Our hotels lose staff time carrying small orders from reception to the rooms. We want a hotel delivery robot with one closed compartment, which rides the guests' lifts and hands the goods over at the door.

1. Volume: 3,000 a year. Parts and assembly should cost at most 2,500 euros each.
2. Size: at most 480 mm wide, 550 mm long and 900 mm high. It must turn round within a 700 mm circle, beside guests in a lift.
3. Mass: at most 50 kg empty, so that two people can lift it.
4. Load: 10 kg, including a box 180 mm wide, 220 mm deep and 220 mm high. The goods lie at least 350 mm above the floor.
5. The compartment stays locked on the way, opens by itself within 4 s, and never presses on a hand with more than 40 N.
6. Speed: at least 1 m/s. It runs for six hours on one charge, at a mean draw of 60 W from 24 V.
7. Floors: carpet and stone, ramps of 12 degrees, sills of 10 mm, lift gaps of 30 mm.
8. Safety: it stops from full speed within 0.5 m on a level floor, and holds on a ramp without power. It halts when its front or rear touches someone, and has an emergency stop. Staff can push it while it is switched off.
9. It finds its way among people, notices feet and stair edges, calls lifts, and lets the guest identify himself.
10. Half a litre spilt in the compartment must not reach the electrics.
11. It charges itself at our existing wall dock. The dock has two sprung contacts on its centre line, 111 and 135 mm above the floor, which reach 20 mm out of its face and give 3 A.
12. The battery can be changed with one hand tool while the robot stands on its wheels.

# The design

**What the ramp and the lift ask for**

I carry the robot at 40 kg, but size drive and brakes for 44 kg empty and 54 kg loaded, or 530 N. On 12 degrees the slope pulls with 530 × sin 12° = 110 N. Carpet adds about 10 N. The 700 mm circle rules out car-like steering, so two driven wheels turn the body on the spot.

**Goods above, weight below**

A compartment near the floor would lower the load, but breaks the 350 mm rule. So battery and drives lie at the bottom, the main computer above them, and the compartment on top. Its tray floor is 413 mm up. The plan is a rounded 424 × 494 mm, and the height is 782 mm.

The laser scanner needs a level view near the floor. A 20 mm slit, from 208 to 228 mm, parts the base from the body, and a wedge-shaped neck behind the scanner leaves it over 240 degrees. Two 12 mm posts cross the slit. At 146 mm from the scanner each hides about 5 degrees, which I accept for a stiff front.

**Keeping the tyres on the floor**

With four rigid castors, the drive wheels would hang at the foot of a ramp. Their contact lies 100 mm behind the front castors' and 227 mm ahead of the rear ones', so the gap is 100 × 227 / 327 × tan 12° = 15 mm. Drive wheels on springs alone would reach down, but their grip wouldn't grow with the payload.

Instead, each side has a bogie: an arm with the drive wheel 63 mm behind its pivot and the front castor's swivel 59 mm ahead. It swings 10 degrees each way. A coil spring presses 100 mm behind the pivot. At 1.94 N/mm and 35 mm of compression it gives 68 N. The front castor and the tyre touch the floor 100 mm apart too, so it moves as much from castor to tyre. I estimate 154 N on each tyre empty and 168 N loaded. After 2.5 mm of drop the spring's plunger lands on its bolt's head, so it can't go on lifting a body that nods.

The arms are 8 mm mild steel, laser-cut and folded. Their weakest place is a neck between pivot and wheel, with a 6 mm relief beside it. I estimate a local peak of 200 MPa there on a 20 mm step, against a yield of 235, and it has to be tested. Both arms turn in polymer bushes on one 16 mm stainless shaft.

**Torque at the wheels**

Each wheel needs 120 N × 0.0825 m / 2 = 5 N m on the carpeted ramp. A bought 24 V hub motor gives 5 N m rated and 12 peak, and turns its 165 mm tyre at 764 degrees a second, or 1.1 m/s. A geared motor would lie along the axle, where arm, brake and power board already fill the room. The hub motor also brings bearings, encoder and tyre as one purchase.

Its spring-applied brake holds 8 N m against the slope's 4.5. Two brakes give 16 / 0.0825 = 194 N, which stops 54 kg from 1.1 m/s in 0.17 m if the tyres grip.

**A door that stays inside the outline**

A hinged door would swing into the guest. A single curved leaf stays inside, but to clear the opening it would have to cut through the compartment's rear corner. Two leaves of 50 degrees, 158 mm from a common axis, turn 47 degrees each and pass beside the compartment.

Each leaf hangs on two steel arms with ball bearings. A worm gear motor of 0.5 N m drives it seven to one through a 20-tooth pinion and a 70 mm sector: 3.5 N m before losses, 3 rated. The worm locks the shut door. At 20 degrees a second a stroke takes 2.4 s. The current limit of 5 N m gives 5 / 0.158 = 32 N at the edge. The leaves are tinted polycarbonate, 3 mm thick, and acetal tracks back them against a push.

**Where a spilt drink goes**

A lift-out polypropylene tray holds nearly a litre. What misses it falls through slots beside the door track into a gutter, and down a 12 mm hose past all boards. The waist tray catches stray drips, has kerbs round its cable and post holes, and empties round the same hose.

**A frame without large tools**

The cost aim decides the frame. A welded frame needs a jig and straightening, and a cast one needs large tools. Five laser-cut steel plates, the lowest 4 mm and the others 3 mm, need neither, and carry boards and door motors directly. Turned aluminium pillars and sawn 20 × 20 mm profile stand between them. All are zinc-plated or aluminium.

**Skin and small pieces at 3,000 a year**

Thermoformed covers would need their bosses, grooves and sound holes added one by one. Injection moulding forms them in the shot, so covers are ABS or PC-ABS with walls of 2.5 to 3.7 mm. The body's flanks lean by 1.4 degrees or more, and the shell leaves its mould upward. The bumper rim is compression-moulded EPDM, snapped over a bead on the skirts. Door arms, at 12,000 a year, earn a blanking die. Sector and pinion are sintered, which gives teeth without cutting.

**Sensing, stopping and current**

Scanner, depth camera, two ultrasonic sensors, computers, lift radio, 7 inch touchscreen, castors and servo driver are bought. Three boards are our own. The stop button drops two relays in series, which cuts the drives, and also cuts the brakes' current, which closes them; the doors can then only open. A held release button lifts the brakes for pushing.

The pack is 24 V × 20 Ah = 480 Wh, and six hours at 60 W take 360. Each motor lead runs from a clip to its brake in a nearly level bow of about 56 mm radius, so it flexes gently as the arm swings. Cables rise through the neck and behind the compartment, through grommets in the plates.

**Building it upward, serving it from behind**

Feet, arms, shaft, castors and wheels go onto the chassis first. Battery tray, deck, waist, door drive, compartment and head plate follow, then leaves, shell, head, service cover and skirts. Battery and rear hatch come last. Skirts and service cover each have a plug of their own.

**Check against the brief**

1. Cost: not costed; a priced parts list and assembly times must show the 2,500 euros before release. Flat plates, stock profile and bought drive units serve it.
2. Size: met, 424 × 494 × 782 mm. It turns within about 600 mm.
3. Mass: 40 kg estimated, and even 44 would pass; to be weighed.
4. Load: met for size. The tray is 203 mm wide inside, 253 mm remain between its rim and the lintel, and a 180 mm wide box has about 250 mm of depth. The 10 kg is to be tested.
5. Door: 2.4 s and 32 N by calculation; to be tested, as is the worm's hold on the shut leaves against prying.
6. Speed and running time: met by calculation, 1.1 m/s and, less the tenth kept for pushing, 432 Wh from a new pack against 360.
7. Floors: to be tested. The ramp uses all of the motor's rated torque, and the carpet's 10 N is a guess, so the motor's heat on the longest ramp has to be worked out. Facing downhill I estimate 142 N on each tyre, so holding needs a friction of 110 / 284 = 0.39. Wet stone barely gives that. Whether such a ramp may be left out is open until the buyer answers; if not, the tyres need more grip or load. A 10 mm sill taken at a creep needs 0.54, so the robot takes sills at 0.3 m/s. Castor wheels are 22 mm wide and could drop into a 30 mm gap lengthwise, so lifts are entered squarely.
8. Stopping: 0.17 m with good grip and under 0.3 m at a friction of 0.4; to be tested. The bumper senses front, rear and sides but is too thin to cushion full speed, so the camera must see people first. The scanner can stop it too, and wherever their clear view is shorter than its way to a stop, as at doors and corners, the controller slows it to 0.3 m/s, the least that takes a sill. Even then the brakes need 0.3² / (2 × 3.6) = 0.0125 m, and the rim stands only 5.5 mm off the skirt. So before release it has to be deeper, with the charging strips moved to suit, and tested at that speed. Since the robot turns beside guests, the front switch runs on along both sides to the rear skirt. A switch round the front alone would leave 175 mm of each side blind; 15 mm remain so at the seam. Pushing needs some charge in the pack, so the controller halts with a tenth left; a dead robot must be charged or carried, and whether that will do is a question to the buyer. A push of about 45 N at the head makes it nod. A child pulling there could bring it down, so two firm aluminium feet hang under the chassis, close behind the front rim and level with its lower edge. The bogies' buffers end the nod at 10 degrees, with the feet under 5 mm above the floor; if the body goes on over its front castors, the feet catch it. They stand 30 mm apart, between the castors' sweeps, so they help little over a corner. Whether they hold against a child's pull is open: before release it needs a tipping test to all sides.
9. Guidance, lifts and guest: the hardware is aboard for driving forward; to be tested. Behind there is only the bumper, so backing near stairs needs a floor sensor there, which isn't in the model yet.
10. Spill: met on a level floor with small goods, by the tray's volume. The largest box leaves room for less than 0.3 litre round it. Then, or on a ramp, the tray overflows, toward the drain or the compartment's closed back; to be tested.
11. Dock: met. The strips lie at 111 and 135 mm, 13 mm inside the bumper's crown, so contacts that reach 20 mm have 7 to spare. A full charge at 3 A takes about seven hours.
12. Battery: met. Four M4 screws free the rear hatch, and the pack unplugs and slides out.

design.py (build123d, millimetres) builds the pieces and their assembly, and ends with product, the parts list, where each made piece names the folder of its shop programs. Its other words: bodies: what moves as one, the first standing still; joins: how the copies of a body hold; joints: a tree, each at 0 in the pose drawn; holds_by: the pair that keeps a setting, or hand, or load; flexible: thin and springy; stops: copies that meet at the end of a range; couples: gears, screws, belts and cables; followers: pushed along until they touch; rolls: how it runs on the floor; springs: their two ends; cables: drawn only; order: each copy with the way it comes from, and how far; show: about six seconds of the product at work; along: threaded on before the wire is fixed; tube: a soft hose that may be pinched shut; carries: the load of its use; yearly: how many are made in a year; spec: the ratings, loads, sizes and flows of such a product; drives: what moves each axis; tools: tool points with their payload. Part 1 of 4:

FILE: design.py
"""Hotel delivery robot: one compartment behind two swivelling door leaves, on a differential drive with a bogie on each side."""
import functools
import math

from build123d import *


# ---- Skin. The front faces -y; the robot's left is +x. Rows: height, half width, front, rear, tilt.
FULLNESS = 2.8  # power of the plan's superellipse
TAIL, NOSE = 0, 12  # where an outline starts, among its 24 points: away from the middle of the piece that is cut from it
WALL = 3
THIN_WALL = 2.5
SHELL_WALL = 3.7
SEAM = 0.6
DRAFT = 1
RIM_ROWS = [(25, 206, 241, 241, 0), (28, 209.3, 244.3, 244.3, 0), (34, 210, 245, 245, 0), (42, 212, 247, 247, 0),
            (50, 210, 245, 245, 0), (54, 208.5, 243.5, 243.5, 0)]
# Inside of the rim, as height and inset from the skirt's foot: groove for the bead, land, hollow, rib on the switch, hollow, lip
RIM_ROOM = [(30, -0.6), (32, -0.6), (32.3, 0.3), (34, 0.35), (34.3, -1.6), (40.5, -3.2), (40.8, -0.9), (43.2, -0.9), (43.5, -3.2),
            (50, -1.5), (50.5, 0.55), (55, 0.6)]
SKIRT_FOOT = (30, 206.5, 241.5, 241.5, 0)
SKIRT_SHOULDER = [(188, 203.5, 238.5, 238.5, 0), (196, 202.5, 237.5, 237.5, 0), (202, 199, 234, 234, 0),
                  (206, 193.5, 228.5, 228.5, 0), (208, 186, 221, 221, 0)]
BODY_FOOT = (228, 190, 230, 224, 0)
BODY_SHOULDER = [(720, 178, 213, 169, 0), (735, 175.5, 209.5, 165.5, 2.5), (747, 169, 201, 156, 4.8), (755, 155, 186, 137, 6.8),
                 (758, 139, 167, 112, 8)]
SLIT_LOW, SLIT_HIGH = SKIRT_SHOULDER[-1][0], BODY_FOOT[0]
CROWN_Z, CROWN_TILT = BODY_SHOULDER[-1][0], BODY_SHOULDER[-1][4]
CROWN_EDGE = [(135, -170), (146, -122), (158, -60), (160, -15), (153, 55), (122, 111), (70, 138), (0, 145)]  # black meets white
FRONT_Z, FRONT_HALF, FRONT_R = 393, (130, 134.5), 32  # black front: lower edge, half widths below and above, corners
ARC_LOW, ARC_HIGH = 704, 718
TONGUE_Y, TONGUE_T, TONGUE_W, SHELF_Z = -219.5, 2.4, 56, 701.5
SKIRT_SEAM = (103, 96)  # y of the seam between the two skirts, at the foot and the top
RIBBON_Z, RIM_GRIP, BEAD = (35, 49), 0.3, (0.8, 2)
SHELL_FOOT, TRAY_LIP = 231, [(0, 0.5), (1, -1.4), (2.5, -2.2), (8, -2)]  # the body's rounded lower edge: height above the slit, inset
LAP, LAP_TOP = 7, 706  # the service cover overlaps the body shell
PLINTH, PLINTH_Z = (0, 136, 158, 93, 0), 767
FASCIA_T = 2
SCREEN, SCREEN_Y = (154, 86), -60
SCREEN_CASE = (166, 100, 5)
GUARD_W, GUARD_Y, GUARD_Z = 104, (106, 200), (768, 782)
SONARS, SONAR_D, SONAR_Y = [(-14, 165), (14, 165)], 19, -238
WINDOW_Z, WINDOW_D, WINDOW_Y = 114, 38, -239
GRILLE_Z, GRILLE_PITCH, GRILLE_HOLES, GRILLE_D = 287, (8, 5), (30, 3), 1.2
BUTTON_Y, BUTTON_Z, BUTTON_BAY = 170, 616, (136, 52)  # rear button panel
STOP_X, BUTTON_X, PORT_X, PANEL_THREAD = -12, (24, -48), 50, 16  # the stop stands between power and brake release
CHARGE_Z, CHARGE_Y, STRIP, STRIP_PITCH, STUD_PITCH = 123, 232, (80, 12, 2), 24, 50
HATCH, HATCH_Y, HATCH_Z = (184, 103), 216, 137.5  # opening for the battery in the rear skirt, and the rim of its hatch


def pair(x, y):
    return [(x, y), (-x, y)]


def grid(dx, dy, at=(0, 0)):
    return [(at[0] + i * dx / 2, at[1] + j * dy / 2) for j in (-1, 1) for i in (1, -1)]


# ---- Frame: undersides of the five plates and what stands between them
PLATE_T, CHASSIS_T, SHEET_T = 3, 4, 2
CHASSIS_Z, DECK_Z, WAIST_Z, CARGO_Z, HEAD_Z = 82, 190, 240, 369, 712
CHASSIS_TOP = CHASSIS_Z + CHASSIS_T
DECK_TOP, WAIST_TOP, CARGO_TOP, HEAD_TOP = (z + PLATE_T for z in (DECK_Z, WAIST_Z, CARGO_Z, HEAD_Z))
PIVOT_X, PIVOT_Y = 124, -108  # the front pillars stand over the ends of the bogies' shaft
PILLARS = pair(PIVOT_X, PIVOT_Y) + pair(158, 122)
NECK_POSTS = pair(144, -146) + pair(130, 80)
LOWER_POSTS = pair(148, -122) + pair(125, 135)
UPPER_POSTS = pair(126, 0) + pair(126, 85)
CLEAR = {3: 3.4, 4: 4.5, 5: 5.5, 6: 6.6}  # clearance holes, ISO 273 medium
PILOT = 2.3  # for 2.9 tapping screws
CLINCH_HOLE, INSERT, INSERT_BOSS = {3: 4.2, 4: 5.4, 6: 8.7}, (5.6, 8), 10.6  # for self-clinching nuts and standoffs; M4 heat-set insert, 6.3 over its knurl
PIN_D, PIN_L = 4, 16  # spring pins, ISO 8752
TRUNK, CARGO_WAY, SWITCH_WAY, HEAD_WAY = (92, 128), (0, 155), (0, 50), (70, 119)  # cable ways
TRUNK_HOLE, WAY_HOLE = 40, 25

# ---- Fixings of the covers
SKIRT_SCREWS = pair(170, 90) + pair(118, -183) + pair(145, 113) + pair(74, 203)  # from below, four to each skirt
TRAY_SCREWS = pair(70, -175) + pair(165, 30)
SHELL_SCREWS = pair(146, -65) + pair(146, 35)
ARC_SCREWS = pair(95, -178)
HEAD_STUDS, HEAD_SCREWS = pair(106, -85) + pair(88, 40), pair(17, 124)  # the screws go in from below, behind the service cover
STUD_BASE, STUD_NECK, STUD_BALL, STUD_HOLE, STUD_PANEL, STUD_FLANGE, STANDOFF_L = 2, 5, 6, 8, 1.5, 1.8, 30
TOWER_Z, HEAD_BOSS_Z = HEAD_TOP + STUD_BASE + STUD_FLANGE, HEAD_TOP + STANDOFF_L
GUARD_SCREWS, GUARD_SEAT = grid(68, 18, (0, 125)), GUARD_Z[0]
COVER_SCREWS = [(x, y, z) for y, z in ((197, 259), (149, 696)) for x in (85, -85)]  # y: face of the plate's flange
AERIAL_WAY, LIGHT_WAY = (0, 124), (40, -205.5)
FRONT_SOCKET, REAR_SOCKET, PANEL_SOCKET = (140, -160), (150, 155), (40, 160)  # where the skirts and the service cover plug in
SONAR_WAY_Y = -188  # the sonars' leads pass the edge of the chassis
SOCKET_CUT, SOCKET_SCREWS, SOCKET_TAIL, PLUG_END = (16, 8), pair(12, 0), 12, 20

# ---- Running gear. On each side a bogie carries the drive wheel behind its pivot and the front castor ahead of it
TYRE_D, TYRE_W, TRACK, AXLE_Y = 165, 45, 320, -45
AXLE_Z, AXLE_D, AXLE_FLATS, AXLE_SHOULDER, AXLE_END = TYRE_D / 2, 17, 14, 42, 72
BRAKE_D, BRAKE_FACE, LEAD_UP = 90, 41, 32
FRONT_CASTOR, REAR_CASTOR, CASTOR_TRAIL = (75, 100), (63, CHASSIS_Z), 22  # wheel and height
CASTOR_PLATE, CASTOR_T, CASTOR_HOLES = 60, 2, 48
BOGIE_X, BOGIE_Z, BOGIE_T, BOGIE_BEND = 63, FRONT_CASTOR[1], 8, 10  # middle between an arm's ears; its underside
BOGIE_TOP = BOGIE_Z + BOGIE_T
FRONT_CASTORS, REAR_CASTORS = pair(BOGIE_X, -167), pair(100, 160)
CASTOR_ROOM, CASTOR_LEAN = 92, (0, -7.5)  # hole in the chassis, and how far it lies ahead of a front castor, which leans as the bogie swings
CLAMP_GAP, CLAMP_SCREWS, CLAMP_PINS = 1, grid(17, 30), [(0, 17), (0, -17)]
CLAMP = (30, 45, BOGIE_Z - AXLE_Z - CLAMP_GAP / 2)
CLAMP_X = TRACK / 2 - AXLE_SHOULDER - CLAMP[0] / 2  # the shoulder of the axle's flats bears on the clamp
BOGIE_TAIL = [(118, -70), (118, -22), (114, 12), (86, 12), (86, -42), (69, -76), (36, -82)]
BOGIE_RELIEF = 6  # radius between the outer ear and the tail, where the tyre's load passes
PIVOT_BLOCK, PIVOT_BLOCK_SCREW = (16, 45, 25), (0, -23)
PIVOT_Z = CHASSIS_Z - PIVOT_BLOCK[2] / 2  # low, so that pulling doesn't lift the front castors; far enough ahead to bear both brakes
PIVOT_D, SHAFT_SEAT, SHAFT_L, SHAFT_CHAMFER = 16, 16.05, 2 * PIVOT_X + PIVOT_BLOCK[0], 1
BUSH_D, BUSH_PRESS, BUSH_L, BUSH_FLANGE, PIVOT_SPACER, END_PLAY = 18, 0.06, 9, (24, 1), (20, 16.2, 20), 0.8
EYE_R, EAR_SPAN = 16, PIVOT_X - PIVOT_BLOCK[0] / 2 - PIVOT_SPACER[2] / 2 - 2 * BUSH_FLANGE[1] - END_PLAY
SWING = 10  # degrees each way, 18 mm between tyre and front castor; the foot or the crest of a 12 degree ramp takes 9
BOGIE_BUFFER, BOGIE_BUFFER_X = (15, 8), 74
SPRING_X, SPRING_Y = 100, -8
SPRING_OD, SPRING_WIRE, SPRING_COILS, SPRING_FREE = 32, 2.5, 8, 106  # 1.9 N/mm, 68 N, which moves as much from front castor to tyre
PLUNGER_D, PLUNGER_NOSE, PLUNGER_FLANGE, PLUNGER_BORES = 25, (16, 20, 8), 3, (8.2, 14)  # nose: tip, root, height
PLUNGER_DROP = 2.5  # then it lands on its bolt's head, so the spring can't go on lifting a body that nods
SPRING_Z = BOGIE_TOP + PLUNGER_NOSE[2] + PLUNGER_FLANGE
ROD_D, ROD_L, STOP_RING, CENTRING_T = 8, 50, (16, 9), 1.5
ROD_Z = DECK_Z - 2 * CENTRING_T
LEAD_D, LEAD_LOOP, CLIP_T, CLIP_W, CLIP_REACH, CLIP_DROP = 8, 72, 1.2, 10, 12, 60  # the lead flexes in a level bow, free from clip to brake
LEAD_LEG = 16  # straight at each end of the bow, which gives it slack for the bogie's swing
LEAD_CLIP = (TRACK / 2 - BRAKE_FACE - LEAD_LOOP, AXLE_Y - LEAD_LOOP - CLIP_W / 2)
CLIP_POSTS = pair(LEAD_CLIP[0] + CLIP_REACH, LEAD_CLIP[1])
NOD_FEET, NOD_FOOT = pair(15, -225), (14, CHASSIS_Z - RIM_ROWS[0][0])  # between the front castors' sweeps, and no lower than the rim

# ---- Battery. It lies on the chassis and slides out to the rear
BATTERY, BATTERY_Z, BATTERY_SOCKET = (130, 180, 100), CHASSIS_TOP + SHEET_T, (30, 84)  # the socket: across and up its rear face
XT60 = (16, 9, 16)
PAD, PAD_R, PAD_T, PAD_SQUEEZE, PAD_X = (22, 60), 3, 6, 2, 49  # the foam is drawn free, into the pack that it presses
TRAY_MOUTH = HATCH_Y - SHEET_T
BATTERY_Y = TRAY_MOUTH - PAD_T + PAD_SQUEEZE - BATTERY[1] / 2
TRAY_HALF, TRAY_WALL, TRAY_STOP = BATTERY[0] / 2 + 1, (168, 88), (100, 30)  # inside; length and height of a wall and of the front stop
TRAY_STUDS = grid(60, 140, (0, BATTERY_Y))
CHARGE_BRACKET, BRACKET_Z = (172, 64), 126
HATCH_SCREWS = grid(154, 48, (0, BRACKET_Z))
CHARGE_SCREWS = pair(HATCH_SCREWS[0][0], BRACKET_Z)

# ---- Door: angles run from the front toward the robot's left
DOOR_Y, DOOR_R, DOOR_GAP, LEAF_ANGLE, DOOR_TRAVEL = -40, 158, 3, 50, 47  # that it parts into two leaves, and their travel
DOOR_MID = (CARGO_TOP + HEAD_Z) / 2  # the right leaf is the left one, turned over about this height
LEAF_H, LEAF_T = 334, 3
LEAF_TABS, LEAF_TAB_H = (-60, 20, 100), 36  # each leaf's tabs lie behind the other leaf, between that one's tabs
LEAF_TAB = [(0, 2.5), (4, 2.5), (1, 5.5), (-6, 5.5), (-6, 4.6), (-3.5, 3.5), (0, 3.5)]  # from the seam's outer edge: along the leaf, inward
TRACK_ANGLE, TRACK_PLAY, TRACK_H, TRACK_LUG_R, TRACK_LUGS = 99, 0.5, 7.5, 146, (-92, -28, 28, 92)
TRACK_T = DOOR_MID - LEAF_H / 2 - TRACK_PLAY - CARGO_TOP
REVEAL = [(-230, 290, 400, 690), (-150, 216, 406, 682)]  # funnel of the surround: y, width, sill, lintel
DOOR_ARM_Z = (377, 384)  # lower arms of the left and the right leaf
DOOR_ARM_REACH, DOOR_ARM_W, LEAF_SCREW_X, LEAF_SCREW_UP = 148, 64, 20, 10
DOOR_ARM_SIDE, DOOR_ARM_R = [(DOOR_ARM_W / 2, -116), (16, 0), (9, 67)], 6
MODULE, PINION_TEETH, SECTOR_TEETH, BACKLASH = 1, 20, 140, 0.2
SECTOR_SPAN, SECTOR_MESH, SECTOR_T, SECTOR_SCREWS = (-8, 15), 12, 4, [(0, 38), (0, 61)]  # span and mesh in pitches
PINION_Z, PINION_H, SECTOR_HOLE = 376, 8.5, 3.2
MAGNET_R, MAGNET_ANGLE, SWITCH_REACH = 49.5, 24, 11
SWITCH_LEAD = 5  # a switch trips 6 to 7 degrees ahead of its middle, so it stands this far past each end of the stroke
BUFFER_D, BUFFER_ALONG = 12, 128
MOTOR_SCREWS = grid(33, 18, (-8.5, 0))
JOURNAL_D, JOURNAL_L, PIVOT_SHOULDER, PIVOT_FOOT, PIVOT_BORE = 7.99, 11.8, (10.4, 4), (20, 2.5), 5.3
PIVOT_SEAT, BEARING_SEAT = 10, 16.03  # reamed, for the pivot's pilot and the F688 bearing
LINER, LINER_Y, LINER_Z, LINER_DRAFT = (226, 282), (-192, 106), 402, 0.55  # inside at the mouth
SPILL_LIFT, SPILL_RIM, SPILL_FLOOR, SPILL_WALL, SPILL_SOCKET = 5.4, 20, 2.8, 2.4, 8.4  # holds nearly a litre
LINER_FEET, SEAL_T = [(0, -160)] + grid(168, 100, (0, 28)), 0.8

# ---- Drain. What runs off the liner or the sill falls through slots on both sides of the track into a gutter, and down a hose to the floor
DRAIN_SLOTS = {(142, 152): [(-51, -30), (-26, 26), (30, 51)], (160, 166): [(-51, -30), (-28, -11), (11, 28), (30, 51)], (160, 164.5): [(-9, 9)]}  # radii: angles
GUTTER_R, GUTTER_ANGLE, GUTTER_SPOUT, GUTTER_DEEP, GUTTER_FALL, GUTTER_WALL = (141, 170), 52.5, 20, 28, 4, 2  # inside; the floor falls to the drain
DRAIN, HOSE, SPIGOT_L, HOSE_CLIP = (0, -88), (16, 12, 280), 18, (17.6, 8)  # the hose: outside, bore, length
HOSE_TOP = CARGO_Z - GUTTER_DEEP - GUTTER_WALL - 1
DRAIN_COLLAR, KERB_T = 20, 1.6  # the waist tray empties round the hose, below the deck; its other holes have kerbs

# ---- Electrics
LIDAR_Y, LIDAR_Z, LIDAR_SCREWS, LIDAR_HANGERS = -172, 160, grid(44, 44), grid(100, 36)
CAMERA_Y, CAMERA_SCREWS, CAMERA_FEET = -213, pair(14, WINDOW_Z), pair(12, -200)
TERMINAL_T, TERMINAL_AXIS, TERMINAL_L, PLAIN_NUT_H = 0.75, 1.65, 17, 3.2
DRIVER_AT, DRIVER, DRIVER_SCREWS = (BATTERY_Y, 138), (116, 88, 32), grid(128, 60)  # y and z, on the right wall of the battery tray
COMPUTER_AT, COMPUTER, COMPUTER_SCREWS = (-72, -45), (110, 140, 45), grid(122, 60)
RADIO_AT, RADIO, RADIO_SCREWS = (-68, 150), (50, 44, 20), pair(31, 0)
TABLET_AT, TABLET, TABLET_SCREWS = (0, 35), (110, 70, 18), pair(62, 0)
SPEAKER_Y, SPEAKER_CUT, SPEAKER_PITCH = -206, 48, 42
SPEAKER_SCREWS = grid(SPEAKER_PITCH, SPEAKER_PITCH, (0, GRILLE_Z))
FAN_Z = 287
FAN_SCREWS = grid(50, 50, (0, FAN_Z))
BOARD_T, BOARD_R, BOARD_LIFT, BOARD_MARGIN = 1.6, 3, 12, 5
POWER_BOARD, POWER_AT = (130, 94), (0, -21, CHASSIS_Z + BOARD_LIFT)  # turned round, so that its fuse faces the battery's tunnel
FUSE_AT, FUSE_PEG = (-35, -33), 2.4
CONTROL_BOARD, CONTROL_AT = (90, 100), (70, 45, WAIST_Z + BOARD_LIFT)
DOOR_BOARD, DOOR_BOARD_AT = (90, 64), (70, -62, WAIST_Z + BOARD_LIFT)
POWER_PLUGS = {"battery": (-49, -32), "drives": (50, -32), "charger": (-58, -7), "computer": (57, 26), "link": (31, -6), "door": (57, -12)}
CONTROL_PLUGS = {"link": (-23, 43), "drives": (-6, 43), "front skirt": (10, 43), "rear skirt": (26, 43), "panel": (39, 20),
                 "light": (39, -5), "fan": (39, -17), "brakes": (39, -30), "computer": (-39, 14), "door": (0, -43)}
DOOR_PLUGS = {"link": (0, 25), "supply": (-24, 25), "left motor": (-18, -25), "right motor": (18, -25),
              "left shut": (-39, 7), "left open": (-39, -7), "right shut": (39, 7), "right open": (39, -7)}
COMPUTER_PLUGS = {"supply": (42, 30), "lidar": (21, 30), "camera": (0, 30), "head": (-21, 30), "service": (-42, 30),
                  "controller": (32, 13), "radio": (0, 13)}  # across and up its rear face
DRIVER_PLUGS = {"supply": (12, 34), "bus": (-12, 34), "left": (-42, 24), "right": (42, 24)}

BOTTOM = (Align.CENTER, Align.CENTER, Align.MIN)
TOP = (Align.CENTER, Align.CENTER, Align.MAX)
PITCH_ANGLE = 360 / SECTOR_TEETH
TAIL_ANGLE = 180 + LEAF_ANGLE / 2
PINION_ANGLE = TAIL_ANGLE + SECTOR_MESH * PITCH_ANGLE


# ======== Shared features

def tan(degrees):
    return math.tan(math.radians(degrees))


def level(z):
    return Plane.XY.offset(z)


def upright(y):
    """The plane across the robot at y: x to the right, z up, its normal to the front."""
    return Plane.XZ.offset(-y)


def crown(z):
    """The sloping plane of the head through height z."""
    return Plane((0, 0, z), x_dir=(1, 0, 0), z_dir=(0, -tan(CROWN_TILT), 1))


def about_door(radius, angle):
    return radius * math.sin(math.radians(angle)), DOOR_Y - radius * math.cos(math.radians(angle))


def door_band(radii, start, end):
    """Part of a ring about the door's axis."""
    with BuildSketch(mode=Mode.PRIVATE) as band:
        with Locations((0, DOOR_Y)):
            Circle(radii[1])
            Circle(radii[0], mode=Mode.SUBTRACT)
        Polygon((0, DOOR_Y), *(about_door(2 * radii[1], angle) for angle in (start, (start + end) / 2, end)), align=None, mode=Mode.INTERSECT)
    return band.sketch


def shifted(spots, at):
    return [(x + at[0], y + at[1]) for x, y in spots]


def board_holes(size, at=(0, 0)):
    return grid(size[0] - 2 * BOARD_MARGIN, size[1] - 2 * BOARD_MARGIN, at)


def holes(d, spots, plane=Plane.XY, reach=8):
    """Holes that reach so far to both sides of a plane."""
    with Locations(plane), Locations(*spots):
        Cylinder(d / 2, 2 * reach, mode=Mode.SUBTRACT)


def pegs(d, height, spots, plane=Plane.XY, draft=DRAFT, mode=Mode.ADD):
    """Drafted bosses or cored holes, d across on the plane and widening away from it."""
    with Locations(plane), Locations(*spots):
        Cone(d / 2, d / 2 + abs(height) * tan(draft), abs(height), rotation=(180 * (height < 0), 0, 0), align=BOTTOM, mode=mode)


def pad(plane, size, radius, depth, at=(0, 0), taper=0, mode=Mode.ADD):
    """A rounded rectangle drawn out from a plane; a positive taper narrows it."""
    with BuildSketch(plane) as outline, Locations(at):
        RectangleRounded(*size, radius)
    extrude(outline.sketch, depth, taper=taper, mode=mode)


def panel(plane, size, radius, at=(0, 0)):
    with BuildSketch(plane) as outline, Locations(at):
        RectangleRounded(*size, radius)
    return outline.sketch


def turned(profile, mode=Mode.ADD):
    """Revolves (radius, z) corners about z."""
    with BuildSketch(Plane.XZ) as section:
        with BuildLine():
            Polyline(*profile, close=True)
        make_face()
    revolve(section.sketch, Axis.Z, mode=mode)


def folded(path, t, radius=None):
    """Section of sheet along a right-angled centre line; the inside radius is one thickness unless given."""
    radius = radius or t
    ways = [(Vector(b) - Vector(a)).normalized() for a, b in zip(path, path[1:])]
    normals = [Vector(-way.Y, way.X) for way in ways]
    shifts = [normals[0], *(m + n for m, n in zip(normals, normals[1:])), normals[-1]]
    left, right = ([Vector(p) + shift * side * t / 2 for p, shift in zip(path, shifts)] for side in (1, -1))
    with BuildSketch() as section:
        with BuildLine():
            Polyline(*right, *left[::-1], close=True)
        make_face()
        for k in range(1, len(ways)):
            inner, outer = (left, right) if ways[k - 1].cross(ways[k]).Z > 0 else (right, left)
            fillet(section.vertices().sort_by_distance(inner[k])[0], radius)
            fillet(section.vertices().sort_by_distance(outer[k])[0], radius + t)
    return section.sketch


def ring(row, inset=0, drop=0, start=TAIL):
    """The plan outline of one row."""
    z, half, front, rear, tilt = row
    points = []
    for k in range(start, start + 24):
        s, c = math.sin(k * math.pi / 12), math.cos(k * math.pi / 12)
        reach = (abs(c) ** FULLNESS + abs(s) ** FULLNESS) ** (-1 / FULLNESS)
        y = (rear - front) / 2 + ((rear + front) / 2 - inset) * reach * c
        points.append(Vector((inset - half) * reach * s, y, z - drop + y * tan(tilt)))
    return Face(Wire([Edge.make_spline(points, periodic=True, parameters=list(range(25)))]))


def hull(foot, shoulder, wall, start):
    """Straight flanks under a rounded shoulder; with a wall, the room inside, open below."""
    turns = [math.radians(80) * k / (len(shoulder) - 1) for k in range(len(shoulder))]
    rings = [ring(row, wall * math.cos(turn), wall * math.sin(turn), start) for row, turn in zip(shoulder, turns)]
    with BuildPart() as solid:
        loft([ring(foot, wall, 1 if wall else 0, start), rings[0]], ruled=True)
        loft(rings)
    return solid.part


@functools.cache
def body_skin(wall=0, start=TAIL):
    return hull(BODY_FOOT, BODY_SHOULDER, wall, start)


@functools.cache
def skirt_skin(wall=0, start=TAIL):
    return hull(SKIRT_FOOT, SKIRT_SHOULDER, wall, start)


def body_band(low, high, inset=0, start=TAIL):
    """A slice of the body's flanks."""
    shares = [(z - BODY_FOOT[0]) / (BODY_SHOULDER[0][0] - BODY_FOOT[0]) for z in (low, high)]
    rows = [[a + (b - a) * share for a, b in zip(BODY_FOOT, BODY_SHOULDER[0])] for share in shares]
    return Solid.make_loft([ring(row, inset, 0, start).outer_wire() for row in rows], ruled=True)


def foot_band(low, high, inset, top_inset, start=TAIL):
    """A slice that follows the foot of the skirt."""
    return Solid.make_loft([ring((z, *SKIRT_FOOT[1:]), by, 0, start).outer_wire() for z, by in ((low, inset), (high, top_inset))], ruled=True)


def layer(low, high):
    return Solid.make_box(600, 600, high - low, Plane((-300, -300, low)))


def skirt_zone(way):
    """What the front (-1) or the rear skirt (1) takes of the skin."""
    foot, top = (Vector(0, y + way * SEAM / 2, z) for y, z in zip(SKIRT_SEAM, (SKIRT_FOOT[0], SLIT_LOW)))
    with BuildPart() as zone, Locations(Plane(foot, x_dir=(1, 0, 0), z_dir=(top - foot).cross(Vector(way, 0, 0)))):
        Box(600, 600, 400, align=BOTTOM)
    return zone.part


@functools.cache
def crown_zone(grow, floor):
    """What the black head takes of the skin, from a floor upward."""
    with BuildPart() as zone:
        for z in (floor, floor + 80):
            more = grow + (z - floor) * tan(DRAFT)
            half = [(x * (1 + more / 150), y + more * max(y, 0) / 140) for x, y in CROWN_EDGE]
            edge = half + [(-x, y) for x, y in half[-2::-1]]
            with BuildSketch(level(z)):
                with BuildLine():
                    Spline(*edge, tangents=((0, 1), (0, -1)))
                    Polyline(edge[-1], (edge[-1][0], -250), (edge[0][0], -250), edge[0])
                make_face()
        loft(ruled=True)
    return zone.part


@functools.cache
def front_zone(gap, top):
    """What the black front takes of the skin."""
    low = FRONT_HALF[0] + 0.6 - gap
    high = low + (FRONT_HALF[1] - FRONT_HALF[0]) * (top - FRONT_Z) / (ARC_HIGH - FRONT_Z)
    with BuildPart() as zone:
        with BuildSketch(upright(-240)) as outline:
            Polygon((-low, FRONT_Z), (low, FRONT_Z), (high, top), (-high, top), align=None)
            fillet(outline.vertices().group_by(Axis.Y)[0], FRONT_R)
        extrude(amount=-110, taper=0.6)
    return zone.part


@functools.cache
def rear_zone(gap):
    """What the service cover takes of the skin."""
    with BuildPart() as zone:
        for z, half in ((SLIT_HIGH - 2, 70 - gap), (800, 79 - gap)):
            with BuildSketch(level(z)):
                Polygon((-half, 70), (half, 70), (half + 90, 250), (-half - 90, 250), align=None)
        loft(ruled=True)
    return zone.part


@functools.cache
def reveal(grow):
    """The funnel from the skin in to the door."""
    with BuildPart() as funnel:
        loft([panel(upright(y), (width + 2.2 * grow, lintel - sill + 2 * grow), 26 + grow, (0, (sill + lintel) / 2))
              for y, width, sill, lintel in REVEAL], ruled=True)
    return funnel.part


def door_room():
    return Solid.make_cylinder(DOOR_R + DOOR_GAP, 400, Plane((0, DOOR_Y, DOOR_MID - 200)))


def screen_well(grow, floor, top):
    """The touchscreen's pocket, with upright walls under the sloping top."""
    with BuildPart() as well:
        loft([panel(crown(z), (SCREEN_CASE[0] + 2 * more, SCREEN_CASE[1] + 2 * more + 1.4), 1 + more, (0, SCREEN_Y))
              for z, more in ((floor, grow), (top, grow + 0.3))], ruled=True)
    return well.part


def tooth_flanks(teeth, centre):
    """Two involute flanks of the tooth at an angle, 20 degrees of pressure angle, as points in running order."""
    pitch = MODULE * teeth / 2
    base, root, tip = pitch * math.cos(math.radians(20)), pitch - 1.25 * MODULE, pitch + MODULE

    def involute(r):
        angle = math.acos(min(base / r, 1))
        return math.tan(angle) - angle

    def point(r, side):
        angle = math.radians(centre) + side * ((math.pi * MODULE - BACKLASH) / (4 * pitch) + involute(pitch) - involute(r))
        return r * math.cos(angle), r * math.sin(angle)

    radii = [root + (tip - root) * k / 5 for k in range(6)]
    return [point(r, -1) for r in radii], [point(r, 1) for r in radii[::-1]]


def toothed_line(teeth, centres):
    """Draws a run of teeth; gives its two ends."""
    flanks = [flank for centre in centres for flank in tooth_flanks(teeth, centre)]
    for flank in flanks:
        Spline(*flank)
    for before, after in zip(flanks, flanks[1:]):
        Line(before[-1], after[0])
    return flanks[0][0], flanks[-1][-1]


PINION_AT = about_door(MODULE * (SECTOR_TEETH + PINION_TEETH) / 2, PINION_ANGLE)
DOOR_MOTORS = [Pos(x, y, CARGO_Z) * Rot(0, 0, -90) for x, y in pair(*PINION_AT)]
SWITCH_ANGLES = [side * (TAIL_ANGLE + MAGNET_ANGLE + turn) for side in (1, -1) for turn in (-SWITCH_LEAD, DOOR_TRAVEL + SWITCH_LEAD)]
SWITCHES = [Pos(*about_door(MAGNET_R, angle), CARGO_TOP) * Rot(0, 0, angle - math.copysign(90, angle)) * Pos(0, SWITCH_REACH, 0)
            for angle in SWITCH_ANGLES]
FRONT_CASTOR_SCREWS, REAR_CASTOR_SCREWS = ([spot for at in castors for spot in grid(CASTOR_HOLES, CASTOR_HOLES, at)] for castors in (FRONT_CASTORS, REAR_CASTORS))
RODS, PIVOT_BLOCK_SCREWS = pair(SPRING_X, SPRING_Y), shifted(PILLARS[:2], PIVOT_BLOCK_SCREW)
SWUNG_Z, SWUNG_TOP = (PIVOT_Z + (z - PIVOT_Z) / math.cos(math.radians(SWING)) for z in (BOGIE_Z, BOGIE_TOP))  # an arm's faces over the pivot, at full swing
BOGIE_BUFFERS = pair(BOGIE_BUFFER_X, PIVOT_Y + (SWUNG_Z - CHASSIS_TOP - BOGIE_BUFFER[1]) / tan(SWING) - BOGIE_BUFFER[0] / 2)
PLUNGER_RISE = round(SWUNG_TOP + (SPRING_Y + PLUNGER_NOSE[0] / 2 - PIVOT_Y) * tan(SWING) - BOGIE_TOP + 0.2, 1)
GUTTER_SCREWS = [about_door(GUTTER_R[0] - 7, angle) for angle in (-46, -20, 20, 46)] + [(0, DRAIN[1] + GUTTER_SPOUT / 2 + 7)]
AXLE_SCREWS, SADDLE_PINS = ([spot for at in pair(CLAMP_X, AXLE_Y) for spot in shifted(spots, at)] for spots in (CLAMP_SCREWS, CLAMP_PINS))
TRACK_SCREWS = [about_door(TRACK_LUG_R, angle) for angle in TRACK_LUGS]
WAIST_NUTS, HEAD_FLANGE_NUTS = FAN_SCREWS + [(x, z) for x, _, z in COVER_SCREWS[:2]], [(x, z) for x, _, z in COVER_SCREWS[2:]]
HEAD_NUTS = SHELL_SCREWS + ARC_SCREWS + HEAD_STUDS
BUFFER_SIDE = (DOOR_ARM_W + BUFFER_D) / 2
BUFFER_R, BUFFER_ANGLE = math.hypot(BUFFER_ALONG, BUFFER_SIDE), math.degrees(math.atan2(BUFFER_SIDE, BUFFER_ALONG))
BUFFERS = [spot for turn in (DOOR_TRAVEL + BUFFER_ANGLE, -BUFFER_ANGLE) for spot in pair(*about_door(BUFFER_R, LEAF_ANGLE / 2 + turn))]  # open, shut
LEAF_HALF = LEAF_ANGLE / 2 - math.degrees(SEAM / 2 / DOOR_R)
LEAF_SEAM = Rot(0, 0, -LEAF_HALF) * Pos(0, -DOOR_R)
LEAF_SCREWS = (pair(LEAF_SCREW_X, DOOR_ARM_Z[0] + LEAF_SCREW_UP - DOOR_MID)
               + pair(LEAF_SCREW_X, DOOR_MID - DOOR_ARM_Z[1] - LEAF_SCREW_UP))
FASCIA_Z = PLINTH_Z - FASCIA_T
SCREEN_FLOOR = FASCIA_Z - SCREEN_CASE[2] / math.cos(math.radians(CROWN_TILT))


# ======== Mouldings of the skin

def make_bumper_rim():
    """A hollow safety edge. Its crown stands 2 ahead of its lands, and 0.35 of travel brings the rib behind it onto the ribbon switch."""
    seat = SKIRT_FOOT[0]
    with BuildPart() as rim:
        loft([ring(row) for row in RIM_ROWS], ruled=True)
        loft([ring((z, *SKIRT_FOOT[1:]), inset) for z, inset in RIM_ROOM], ruled=True, mode=Mode.SUBTRACT)
        add(foot_band(seat - 1, seat + 6, WALL - RIM_GRIP, WALL - RIM_GRIP + 0.2))  # inner lip, which grips the skirts' foot
        add(foot_band(seat - 6, seat + 7, 5.7, 5.4), mode=Mode.SUBTRACT)
    return rim.part


def skirt_wall(bosses, socket, start):
    """A skirt slides on level, over the deck; its bosses take heat-set inserts"""
    add(skirt_skin(0, start))
    add(foot_band(SKIRT_FOOT[0], SKIRT_FOOT[0] + BEAD[1], -BEAD[0], 0.1 - BEAD[0], start))  # the bumper rim snaps over this bead
    add(skirt_skin(WALL, start), mode=Mode.SUBTRACT)
    holes(5, [(socket[0], sum(RIBBON_Z) / 2)], upright(math.copysign(SKIRT_FOOT[2], socket[1])), 50)  # lead of the ribbon switch
    pegs(INSERT_BOSS, SLIT_LOW - DECK_TOP - 1, bosses, level(DECK_TOP))
    pegs(INSERT[0], SLIT_LOW - WALL - DECK_TOP - 0.3, bosses, level(DECK_TOP), -0.25, Mode.SUBTRACT)


def skirt_slots(width, spots, way):
    """Slots in the top, open toward the seam"""
    for x, y in spots:
        pad(level(SLIT_LOW - WALL - 1), (width, 300), width / 2 - 0.5, WALL + 2, (x, y + way * (300 - width) / 2), -DRAFT, Mode.SUBTRACT)


def make_front_skirt():
    with BuildPart() as skirt:
        skirt_wall(SKIRT_SCREWS[:4], FRONT_SOCKET, TAIL)
        skirt_slots(60, [(0, LIDAR_Y)], 1)
        skirt_slots(13, NECK_POSTS[:2], 1)
        pad(level(SLIT_LOW - WALL - 1), (2 * NECK_POSTS[0][0], 200), 3, WALL + 2, (0, 75), -DRAFT, Mode.SUBTRACT)  # under the neck
        for d, spots, y in ((SONAR_D, SONARS, SONAR_Y), (WINDOW_D, [(0, WINDOW_Z)], WINDOW_Y)):
            pegs(d + 1.2, 4, spots, upright(y), mode=Mode.SUBTRACT)
            holes(d - 1.9, spots, upright(y))
        add(skirt_zone(-1), mode=Mode.INTERSECT)
    return skirt.part


def make_rear_skirt():
    with BuildPart() as skirt:
        skirt_wall(SKIRT_SCREWS[4:], REAR_SOCKET, NOSE)
        skirt_slots(TRUNK_HOLE, [TRUNK], -1)
        pad(upright(HATCH_Y), HATCH, 7, -30, (0, HATCH_Z), -DRAFT, Mode.SUBTRACT)
        add(skirt_zone(1), mode=Mode.INTERSECT)
    return skirt.part


def neck_outline(z, inset):
    """The wedge behind the lidar, which leaves it 250 degrees."""
    with BuildSketch(level(z)) as outline:
        RectangleRounded(304 - 2 * inset, 400 - 2 * inset, 125 - inset)
        apex = LIDAR_Y + 38 + 1.2 * inset
        Polygon((0, apex), (200, apex + 130), (200, 220), (-200, 220), (-200, apex + 130), align=None, mode=Mode.INTERSECT)
        fillet(outline.vertices().sort_by(Axis.Y)[:3], 30 - inset)
    return outline.sketch


def make_waist_tray():
    floor = SLIT_LOW + SEAM
    with BuildPart() as tray:
        loft([ring(BODY_FOOT, inset, -up) for up, inset in TRAY_LIP], ruled=True)
        loft([ring(BODY_FOOT, -0.3, -THIN_WALL), ring(BODY_FOOT, -0.5, -12)], ruled=True, mode=Mode.SUBTRACT)
        add(rear_zone(-1) & layer(SLIT_HIGH + THIN_WALL, WAIST_Z), mode=Mode.SUBTRACT)  # lets the service cover slide off
        add(body_band(SLIT_HIGH + 1, WAIST_Z - 2, SHELL_WALL + 0.5))  # lip and rim hold the foot of the body shell in a groove
        loft([ring(BODY_FOOT, 7.1, -THIN_WALL), ring(BODY_FOOT, 6.9, -12)], ruled=True, mode=Mode.SUBTRACT)
        extrude(neck_outline(SLIT_HIGH + 1, 0), floor - SLIT_HIGH - 1, taper=2)
        extrude(neck_outline(SLIT_HIGH + 4, THIN_WALL), floor + THIN_WALL - SLIT_HIGH - 4, taper=2, mode=Mode.SUBTRACT)
        pegs(6.4, SLIT_HIGH + 1 - WAIST_Z, TRAY_SCREWS, level(WAIST_Z))
        pegs(PILOT, -9, TRAY_SCREWS, level(WAIST_Z), -0.5, Mode.SUBTRACT)
        for d, spots, z, height in ((13, NECK_POSTS[:2], SLIT_HIGH, 8), (13, NECK_POSTS[2:], floor, 16), (TRUNK_HOLE, [TRUNK], floor, 16)):
            pegs(d + 2 * KERB_T + 0.5, height, spots, level(z), -DRAFT)  # kerbs
            pegs(d, height, spots, level(z), mode=Mode.SUBTRACT)
        pegs(DRAIN_COLLAR + 2 * KERB_T + 1, DECK_Z - 4 - floor, [DRAIN], level(floor), -DRAFT)
        pegs(DRAIN_COLLAR, DECK_Z - 8 - floor, [DRAIN], level(floor + THIN_WALL), 0.6, Mode.SUBTRACT)
    return tray.part


def make_body_shell():
    with BuildPart() as shell:
        add(body_skin())
        add(body_skin(SHELL_WALL), mode=Mode.SUBTRACT)
        add(rear_zone(0) - (body_band(SLIT_HIGH, LAP_TOP, 1.9) - rear_zone(LAP)), mode=Mode.SUBTRACT)
        add((body_skin(SHELL_WALL - 1) - rear_zone(0)) & crown_zone(THIN_WALL, HEAD_TOP))  # gives a ledge on each side
        add(crown_zone(0, ARC_HIGH), mode=Mode.SUBTRACT)
        add(layer(SLIT_LOW, SHELL_FOOT), mode=Mode.SUBTRACT)
        holes(13, UPPER_POSTS[2:], level(HEAD_TOP), 5)
        pad(level(HEAD_TOP - 1), (2 * FRONT_HALF[1] + 4, 226), 2, 5, (0, -37), -DRAFT, Mode.SUBTRACT)
        add(front_zone(0, ARC_HIGH + 1), mode=Mode.SUBTRACT)
        holes(5, SHELL_SCREWS, level(HEAD_TOP), 5)
        with BuildSketch(upright(-195)):  # sound grille
            with Locations((0, GRILLE_Z)), GridLocations(*GRILLE_PITCH, *GRILLE_HOLES):
                Circle(GRILLE_D / 2)
        extrude(amount=40, taper=-0.6, mode=Mode.SUBTRACT)
    return shell.part


def make_service_cover():
    """The back of the body, with the button bay and the fan's outlet"""
    with BuildPart() as cover:
        add(body_skin(0, NOSE))
        add(body_skin(WALL, NOSE), mode=Mode.SUBTRACT)
        add(rear_zone(SEAM), mode=Mode.INTERSECT)
        add(body_band(SLIT_HIGH - 1, LAP_TOP + 2, 1.6, NOSE) - rear_zone(LAP + 1), mode=Mode.SUBTRACT)
        add(layer(SLIT_LOW, SHELL_FOOT), mode=Mode.SUBTRACT)
        with BuildPart():
            pad(upright(BUTTON_Y - WALL), [v + 2 * WALL for v in BUTTON_BAY], 15, -30, (0, BUTTON_Z), -3)
            for x, y, z in COVER_SCREWS:
                pegs(16, -30, [(x, z)], upright(y))
            add(body_skin(WALL - 1), mode=Mode.INTERSECT)
        pad(upright(BUTTON_Y), BUTTON_BAY, 12, -30, (0, BUTTON_Z), -3, Mode.SUBTRACT)
        holes(PANEL_THREAD + 0.2, [(x, BUTTON_Z) for x in (STOP_X, PORT_X, *BUTTON_X)], upright(BUTTON_Y))  # 16 mm panel devices
        for x, y, z in COVER_SCREWS:
            pegs(11, -30, [(x, z)], upright(y + WALL), mode=Mode.SUBTRACT)
            holes(5.5, [(x, z)], upright(y))
        with BuildSketch(upright(205)):
            with Locations((0, FAN_Z)), GridLocations(0, 7, 1, 8):
                SlotOverall(70, 3)
        extrude(amount=-25, taper=-DRAFT, mode=Mode.SUBTRACT)
        add(crown_zone(0, ARC_HIGH), mode=Mode.SUBTRACT)
    return cover.part


def make_door_surround(drilled=True):
    with BuildPart() as surround:
        add(body_band(FRONT_Z - 5, ARC_LOW))
        add(body_band(FRONT_Z - 6, ARC_LOW + 1, WALL) - reveal(THIN_WALL), mode=Mode.SUBTRACT)
        with BuildPart():  # shelf behind the lintel, which the arc's screws pin to the head plate
            pad(upright(-BODY_SHOULDER[0][2]), (230, 2.2), 0.6, -50, (0, SHELF_Z), 0.6)
            add(body_band(SHELF_Z - 5, SHELF_Z + 5, WALL - 1), mode=Mode.INTERSECT)
        add(front_zone(SEAM, ARC_HIGH), mode=Mode.INTERSECT)
        add(reveal(0), mode=Mode.SUBTRACT)
        add(door_room(), mode=Mode.SUBTRACT)
        pad(upright(TONGUE_Y + TONGUE_T), (TONGUE_W + 4, 3), 0.5, 6, (0, FRONT_Z + 1.8))
        pad(upright(TONGUE_Y), (TONGUE_W, 7), 1, -TONGUE_T, (0, FRONT_Z - 1.5))  # tongue between body shell and cargo plate
        if drilled:
            holes(CLEAR[4], ARC_SCREWS, level(SHELF_Z), 3)
    return surround.part


def arc_zone():
    with BuildPart() as zone:
        pad(level(ARC_LOW - 1), (2 * (FRONT_HALF[1] - SEAM - 0.2), 72), 1, 16, (0, -200), DRAFT)
    return zone.part


def make_light_arc():
    with BuildPart() as arc:
        add(body_band(ARC_LOW, ARC_HIGH))
        add(body_band(ARC_LOW - 1, HEAD_TOP, WALL), mode=Mode.SUBTRACT)
        add(body_band(ARC_LOW, ARC_HIGH + 1, 32), mode=Mode.SUBTRACT)  # leaves the flange that lies on the head plate
        add(arc_zone(), mode=Mode.INTERSECT)
        holes(5, ARC_SCREWS + [LIGHT_WAY], level(HEAD_TOP))
    return arc.part


def make_head_cover():
    with BuildPart() as cover:
        add(body_skin())
        loft([crown(z) * ring(PLINTH, inset) for z, inset in ((CROWN_Z - 1, 0), (PLINTH_Z - 1.5, 0.3), (PLINTH_Z, 1.5))], ruled=True)
        add(crown_zone(-SEAM, ARC_HIGH + SEAM), mode=Mode.INTERSECT)
        add(body_skin(WALL), mode=Mode.SUBTRACT)
        loft([crown(z) * ring(PLINTH, inset) for z, inset in ((CROWN_Z - 6, WALL), (FASCIA_Z - WALL, WALL + 0.4))],
             ruled=True, mode=Mode.SUBTRACT)
        add(screen_well(WALL, SCREEN_FLOOR - THIN_WALL, FASCIA_Z - 1))
        for x, y in HEAD_STUDS:  # towers under the fascia, whose grommets snap onto ball studs
            pegs(19, FASCIA_Z - 1.5 + y * tan(CROWN_TILT) - TOWER_Z, [(x, y)], level(TOWER_Z))
        with BuildPart():
            pegs(13, 12, GUARD_SCREWS, level(GUARD_SEAT - WALL))
            pegs(INSERT_BOSS, 35, HEAD_SCREWS, level(HEAD_BOSS_Z), 0.6)
            add(body_skin(WALL - 1), mode=Mode.INTERSECT)
        loft([crown(z) * ring(PLINTH, inset) for z, inset in ((FASCIA_Z, 3.5), (PLINTH_Z + 1, 3.4))], ruled=True, mode=Mode.SUBTRACT)
        add(screen_well(0.4, SCREEN_FLOOR, PLINTH_Z), mode=Mode.SUBTRACT)
        pad(level(HEAD_TOP), (SCREEN[0] - 14, SCREEN[1] - 12), 6, 60, (0, SCREEN_Y), mode=Mode.SUBTRACT)
        pegs(14, 70, HEAD_STUDS, level(TOWER_Z + STUD_PANEL), mode=Mode.SUBTRACT)
        holes(STUD_HOLE, HEAD_STUDS, level(TOWER_Z))
        pegs(INSERT[0], GUARD_SEAT + 2 - HEAD_BOSS_Z, HEAD_SCREWS, level(HEAD_BOSS_Z), -0.5, Mode.SUBTRACT)
        pegs(8, 15, GUARD_SCREWS, level(GUARD_SEAT), 3, Mode.SUBTRACT)
        holes(CLEAR[3], GUARD_SCREWS, level(GUARD_SEAT))
        pegs(6, 20, [AERIAL_WAY], level(GUARD_SEAT - 5), mode=Mode.SUBTRACT)
    return cover.part


def guard_body(inset):
    with BuildPart() as body:
        pad(level(GUARD_Z[0]), (GUARD_W - 2 * inset, GUARD_Y[1] - GUARD_Y[0] - 2 * inset), 20 - inset,
            GUARD_Z[1] - GUARD_Z[0] - inset, (0, sum(GUARD_Y) / 2), 6)
        fillet(body.edges().group_by(Axis.Z)[-1], 4 - inset)
    return body.part


def make_button_guard():
    """The hood over the rear buttons, which also houses the aerial."""
    with BuildPart() as guard:
        add(guard_body(0))
        add(guard_body(THIN_WALL), mode=Mode.SUBTRACT)
        with BuildPart():  # ribs
            for x, _ in GUARD_SCREWS[:2]:
                pad(level(GUARD_Z[0] + 3), (1.3, 100), 0.3, 12, (x, GUARD_SCREWS[0][1] + 50), -DRAFT)
            add(guard_body(THIN_WALL - 1), mode=Mode.INTERSECT)
        add(Pos(0, 0, 0.3) * body_skin(), mode=Mode.SUBTRACT)
        pegs(6.4, GUARD_Z[1] - 1 - GUARD_SEAT, GUARD_SCREWS, level(GUARD_SEAT))
        pegs(PILOT, 11.8, GUARD_SCREWS, level(GUARD_SEAT), -0.5, Mode.SUBTRACT)
    return guard.part


def make_screen_fascia():
    with BuildPart() as fascia:
        extrude(ring(PLINTH, 4), FASCIA_T, dir=(0, 0, 1))
        pad(Plane.XY, [v + SEAM for v in SCREEN], 1.3, FASCIA_T, (0, SCREEN_Y), mode=Mode.SUBTRACT)
    return fascia.part


def make_sonar_bezel():
    r = SONAR_D / 2
    with BuildPart() as bezel:
        turned([(7.05, 1.4), (r - 0.5, 1.4), (r, 0.7), (r, 0), (r - 1, 0), (r - 1, -2.8), (7.1, -2.8)])
    return bezel.part


def make_camera_window():
    r = WINDOW_D / 2
    with BuildPart() as window:
        with BuildSketch(Plane.XZ):
            with BuildLine():
                RadiusArc((0, 3), (r, 1.4), 115)
                Polyline((r, 1.4), (r, 0), (r - 1, 0), (r - 1, -2.8), (r - 2.6, -2.8), (r - 2.6, 0))
                RadiusArc((0, 1.2), (r - 2.6, 0), 113)
                Line((0, 1.2), (0, 3))
            make_face()
        revolve(axis=Axis.Z)
    return window.part


def hatch_body(inset):
    """The piece of the skirt's skin that the hatch is, with its recess for the strips and its screw cups; with an inset, the room behind."""
    with BuildPart() as body:
        pad(upright(HATCH_Y), [v - 4 * SEAM - 2 * inset for v in HATCH], 6 - inset, -30, (0, HATCH_Z), DRAFT)
        add(skirt_skin(inset, NOSE), mode=Mode.INTERSECT)
        pad(upright(CHARGE_Y - inset), (STRIP[0] + 16 + 2 * inset, 2 * STRIP_PITCH + 4 + 2 * inset), 6 + inset, -14, (0, CHARGE_Z), -DRAFT, Mode.SUBTRACT)
        pegs(9 + 2 * inset, -24, HATCH_SCREWS, upright(HATCH_Y + WALL - inset), mode=Mode.SUBTRACT)
    return body.part


def make_battery_hatch():
    """Closes the battery's tunnel, flush with the rear skirt, and insulates the charging strips"""
    with BuildPart() as hatch:
        add(hatch_body(0))
        add(hatch_body(WALL), mode=Mode.SUBTRACT)
        with BuildPart():
            pegs(6, -20, CHARGE_SCREWS, upright(HATCH_Y), 0.5)
            add(skirt_skin(WALL - 1, NOSE), mode=Mode.INTERSECT)
        pegs(PILOT, -15.5, CHARGE_SCREWS, upright(HATCH_Y), -0.5, Mode.SUBTRACT)
        holes(5, HATCH_SCREWS, upright(HATCH_Y))
        holes(CLEAR[4], grid(STUD_PITCH, STRIP_PITCH, (0, CHARGE_Z)), upright(CHARGE_Y))
    return hatch.part


# ======== Compartment and door

def make_door_leaf():
    """About the door's axis, its middle toward -y."""
    with BuildPart() as leaf:
        with BuildSketch():
            Circle(DOOR_R)
            Circle(DOOR_R - LEAF_T, mode=Mode.SUBTRACT)
            Polygon((0, 0), (-200 * tan(LEAF_HALF), -200), (200 * tan(LEAF_HALF), -200), align=None, mode=Mode.INTERSECT)
        extrude(amount=LEAF_H / 2, both=True)
        with BuildSketch(*(Plane(LEAF_SEAM).offset(z) for z in LEAF_TABS)):
            Polygon(*LEAF_TAB, align=None)
        extrude(amount=LEAF_TAB_H / 2, both=True)
        with BuildPart():  # screw cups, behind sill and lintel
            pegs(12.6, 12, LEAF_SCREWS, upright(-DOOR_ARM_REACH))
            Cylinder(DOOR_R - 1, LEAF_H + 10, mode=Mode.INTERSECT)
        pegs(8.6, 12, LEAF_SCREWS, upright(-DOOR_ARM_REACH - THIN_WALL), mode=Mode.SUBTRACT)
        holes(3.8, LEAF_SCREWS, upright(-DOOR_ARM_REACH))
    return leaf.part


def make_door_track():
    """One under and one over the leaves. Its floor keeps a blocked leaf from racking on its bearings;
    its kerb backs the leaf against a push"""
    kerb = DOOR_R - LEAF_T - TRACK_PLAY
    with BuildPart() as track:
        with BuildSketch(Plane.XZ.rotated((0, 0, -90 - TRACK_ANGLE))):
            Polygon((kerb - 2.5, 0), (DOOR_R + 2, 0), (DOOR_R + 2, TRACK_T), (kerb, TRACK_T), (kerb - 0.15, TRACK_H), (kerb - 2.35, TRACK_H), align=None)
        revolve(axis=Axis.Z, revolution_arc=2 * TRACK_ANGLE)
        with BuildSketch():
            for angle in TRACK_LUGS:
                with PolarLocations(TRACK_LUG_R + 4, 1, angle - 90):
                    SlotOverall(18, 10)
        extrude(amount=TRACK_T)
        holes(3.8, shifted(TRACK_SCREWS, (0, -DOOR_Y)))
    return track.part

def liner_box(grow):
    """The compartment, grown outward; the origin is on the door's axis, under the floor."""
    depth = LINER_Y[1] - LINER_Y[0]
    middle = LINER[1] / 2 + WALL - (DOOR_Y - LINER_Y[0]) * tan(LINER_DRAFT)
    with BuildPart() as box:
        pad(upright(LINER_Y[0] - DOOR_Y), [v + 2 * grow for v in LINER], 10 + grow, -depth - grow, (0, middle), LINER_DRAFT)
        fillet(box.edges().group_by(Axis.Y)[-1], 4 + grow)
    return box.part


def liner_mouth():
    """Follows the leaves and clears their upper arms."""
    with BuildPart() as mouth:
        with BuildSketch(Plane.XZ):
            Polygon((DOOR_R - 7, -50), (300, -50), (300, 350), (DOOR_R - 15, 350), (DOOR_R - 15, 270), (DOOR_R - 7, 255), align=None)
        revolve(axis=Axis((0, 0, 0), (0, 0, -1)), revolution_arc=180)
    return mouth.part


def make_liner(drilled=True):
    """The compartment's tub"""
    with BuildPart() as liner:
        add(liner_box(WALL))
        add(liner_box(0), mode=Mode.SUBTRACT)
        add(liner_mouth(), mode=Mode.SUBTRACT)
        if drilled:
            holes(5, shifted(LINER_FEET, (0, -DOOR_Y)))
    return liner.part


def tray_outline(z, inset):
    with BuildSketch(level(z)) as outline:
        Circle(DOOR_R - 9 - inset)
        Rectangle(2 * DOOR_R, 2 * DOOR_R, align=(Align.CENTER, Align.MIN))
        with Locations((0, LINER_Y[1] - DOOR_Y - 6 - inset)):
            Rectangle(LINER[0] - 18 - 2 * inset, 4 * DOOR_R, align=(Align.CENTER, Align.MAX), mode=Mode.INTERSECT)
        fillet(outline.vertices(), 12 - inset)
    return outline.sketch


def make_spill_tray():
    """Stands on ribs on the liner's floor. Two sockets over the heads of the liner's screws keep it from sliding until it is lifted"""
    sockets, under = shifted(LINER_FEET[1:3], (0, -DOOR_Y)), level(SPILL_LIFT)
    with BuildPart() as tray:
        extrude(tray_outline(SPILL_LIFT, 0), SPILL_RIM, taper=-5)
        extrude(tray_outline(SPILL_LIFT + SPILL_FLOOR, SPILL_WALL - SPILL_FLOOR * tan(5)), SPILL_RIM, taper=-5, mode=Mode.SUBTRACT)
        for x, front, rear in ((12, -145, 136), (40, -140, 136), (68, -129, 136), (97, -107, 132)):
            for at in pair(x, (front + rear) / 2):
                pad(under, (1.6, rear - front), 0.6, -SPILL_LIFT, at, DRAFT)
        pegs(SPILL_SOCKET + 3.2, SEAL_T + 0.3 - SPILL_LIFT, sockets, under, -DRAFT)
        pegs(SPILL_SOCKET, -SPILL_LIFT, sockets, under, mode=Mode.SUBTRACT)
    return tray.part


def gutter_room(grow):
    """The hollow of the gutter, grown outward: an arc under the door, and a spout back to the drain."""
    floor, reach = CARGO_Z - GUTTER_DEEP - grow, GUTTER_R[1]
    with BuildPart() as room:
        with BuildSketch(level(CARGO_Z)) as outline:
            add(door_band(GUTTER_R, -GUTTER_ANGLE, GUTTER_ANGLE))
            SlotCenterPoint((0, (DRAIN[1] + DOOR_Y - GUTTER_R[0]) / 2), DRAIN, GUTTER_SPOUT)
            fillet(outline.vertices().filter_by_position(Axis.Y, -2 * reach, DRAIN[1] - GUTTER_SPOUT), 3)
            if grow:
                offset(amount=grow)
        extrude(amount=floor - CARGO_Z - 1, taper=DRAFT)
        with BuildSketch(upright(DRAIN[1])):
            Polygon((0, floor), (HOSE[0] / 2, floor), (reach, floor + reach * tan(GUTTER_FALL)), (reach, CARGO_Z + 1), (0, CARGO_Z + 1), align=None)
        revolve(axis=Axis((*DRAIN, 0), (0, 0, 1)), mode=Mode.INTERSECT)
    return room.part


def make_gutter():
    """Hangs under the slots of the cargo plate and holds 0.2 litre while the hose empties it"""
    floor, spigot = level(CARGO_Z - GUTTER_DEEP), GUTTER_WALL + SPIGOT_L
    with BuildPart() as gutter:
        add(gutter_room(GUTTER_WALL))
        pegs(13, -THIN_WALL, GUTTER_SCREWS, level(CARGO_Z), -DRAFT)
        pegs(HOSE[1] + 0.4, -spigot, [DRAIN], floor, -0.5)  # stretches the hose
        add(gutter_room(0), mode=Mode.SUBTRACT)
        pegs(HOSE[1] - 2.6, -spigot, [DRAIN], floor, -0.5, Mode.SUBTRACT)
        holes(4, GUTTER_SCREWS, level(CARGO_Z))
    return gutter.part


def make_door_arm():
    """Hub at the origin, the leaf's flange toward -y, the sector's tail toward +y"""
    t, (half, knee) = SHEET_T, DOOR_ARM_SIDE[0]
    with BuildPart() as arm:
        with BuildSketch() as outline:
            Polygon(*DOOR_ARM_SIDE, *((-x, y) for x, y in DOOR_ARM_SIDE[::-1]), align=None)
            fillet(outline.vertices().group_by(Axis.Y)[-1], DOOR_ARM_R)
        extrude(amount=t)
        extrude(Plane.YZ * folded([(knee, t / 2), (t / 2 - DOOR_ARM_REACH, t / 2), (t / 2 - DOOR_ARM_REACH, 16)], t), half, both=True)
        holes(BEARING_SEAT, [(0, 0)])
        holes(26, [(0, -105), (0, -68)])
        holes(SECTOR_HOLE, SECTOR_SCREWS)
        holes(CLINCH_HOLE[3], pair(LEAF_SCREW_X, LEAF_SCREW_UP), upright(-DOOR_ARM_REACH))
    return arm.part


def make_door_sector_gear():
    """Curved rack on the tail of a lower door arm"""
    with BuildPart() as sector:
        with BuildSketch():
            with BuildLine():
                start, end = toothed_line(SECTOR_TEETH, [90 + (k + 0.5) * PITCH_ANGLE for k in range(*SECTOR_SPAN)])
                Polyline(end, (0, 0), start)
            make_face()
            Circle(24, mode=Mode.SUBTRACT)
        extrude(amount=SECTOR_T)
        holes(3, SECTOR_SCREWS)
        with PolarLocations(MAGNET_R, 1, 90 + MAGNET_ANGLE):
            Hole(3.05)  # for a 6 x 3 magnet
    return sector.part


def make_door_pinion():
    with BuildPart() as pinion:
        with BuildSketch():
            with BuildLine():
                Line(*toothed_line(PINION_TEETH, [k * 360 / PINION_TEETH for k in range(PINION_TEETH)]))
            make_face()
            with BuildSketch(mode=Mode.SUBTRACT):  # slides on the motor's 6 mm shaft, 5.5 across its flat
                Circle(3.025)
                with Locations((5.525, 0)):
                    Rectangle(6, 6, mode=Mode.SUBTRACT)
        extrude(amount=PINION_H)
    return pinion.part


PIVOT_PROFILE = [(JOURNAL_D / 2 - 0.4, PIVOT_SHOULDER[1] + JOURNAL_L), (JOURNAL_D / 2, PIVOT_SHOULDER[1] + JOURNAL_L - 0.4),
                 (JOURNAL_D / 2, PIVOT_SHOULDER[1]), (PIVOT_SHOULDER[0] / 2, PIVOT_SHOULDER[1]),
                 (PIVOT_SHOULDER[0] / 2, PIVOT_FOOT[1]), (PIVOT_FOOT[0] / 2, PIVOT_FOOT[1]), (PIVOT_FOOT[0] / 2, 0),
                 (4.95, 0), (4.95, -2.1), (4.55, -2.5)]


def make_door_pivot():
    """Carries two bearings; its pilot stands in a 10 mm hole of the plate"""
    with BuildPart() as pivot:
        turned([(PIVOT_BORE / 2, PIVOT_PROFILE[0][1]), *PIVOT_PROFILE, (PIVOT_BORE / 2, PIVOT_PROFILE[-1][1])])
    return pivot.part


# ======== Frame

def socket_seat(at):
    pad(Plane.XY, SOCKET_CUT, 1, CHASSIS_T, at, mode=Mode.SUBTRACT)
    holes(3, shifted(SOCKET_SCREWS, at))


def make_chassis_plate():
    with BuildPart() as plate:
        with BuildSketch():
            RectangleRounded(388, 468, 156)  # backs the skirts against a kick
            with Locations(*pair(TRACK / 2 + 12, AXLE_Y)):  # tyres
                RectangleRounded(80, TYRE_D + 15, 6, mode=Mode.SUBTRACT)
            with Locations(*pair(TRACK / 2 - 30, AXLE_Y)):  # brakes
                RectangleRounded(44, BRAKE_D + 12, 4, mode=Mode.SUBTRACT)
            with Locations(*pair(CLAMP_X + 10, AXLE_Y + 19)):  # axle clamps and the arms' tails
                RectangleRounded(60, 96, 4, mode=Mode.SUBTRACT)
            with Locations(*pair(BOGIE_X + (EAR_SPAN - BUSH_L) / 2 + 0.5, PIVOT_Y)):  # outer ears
                RectangleRounded(BUSH_L + 3, 2 * EYE_R + 10, 3, mode=Mode.SUBTRACT)
            with Locations((0, PIVOT_Y)):  # inner ears
                RectangleRounded(PIVOT_SPACER[2] + 2 * BUSH_L + 4, 2 * EYE_R + 10, 2, mode=Mode.SUBTRACT)
            with Locations((FRONT_SOCKET[0], SONAR_WAY_Y - 12)):  # the sonars' leads
                RectangleRounded(16, 32, 4, mode=Mode.SUBTRACT)
        extrude(amount=CHASSIS_T)
        holes(CASTOR_ROOM, shifted(FRONT_CASTORS, CASTOR_LEAN))
        holes(DRAIN_COLLAR, [DRAIN])
        holes(CLEAR[6], PILLARS + PIVOT_BLOCK_SCREWS + NOD_FEET)
        holes(CLINCH_HOLE[6], REAR_CASTOR_SCREWS)
        socket_seat(FRONT_SOCKET)
        socket_seat(REAR_SOCKET)
        holes(10, SKIRT_SCREWS)  # pass the key to the skirts' screws
        holes(4, CAMERA_FEET + BOGIE_BUFFERS)
        holes(CLEAR[4], TRAY_STUDS)
        holes(CLINCH_HOLE[3], board_holes(POWER_BOARD, POWER_AT))
    return plate.part
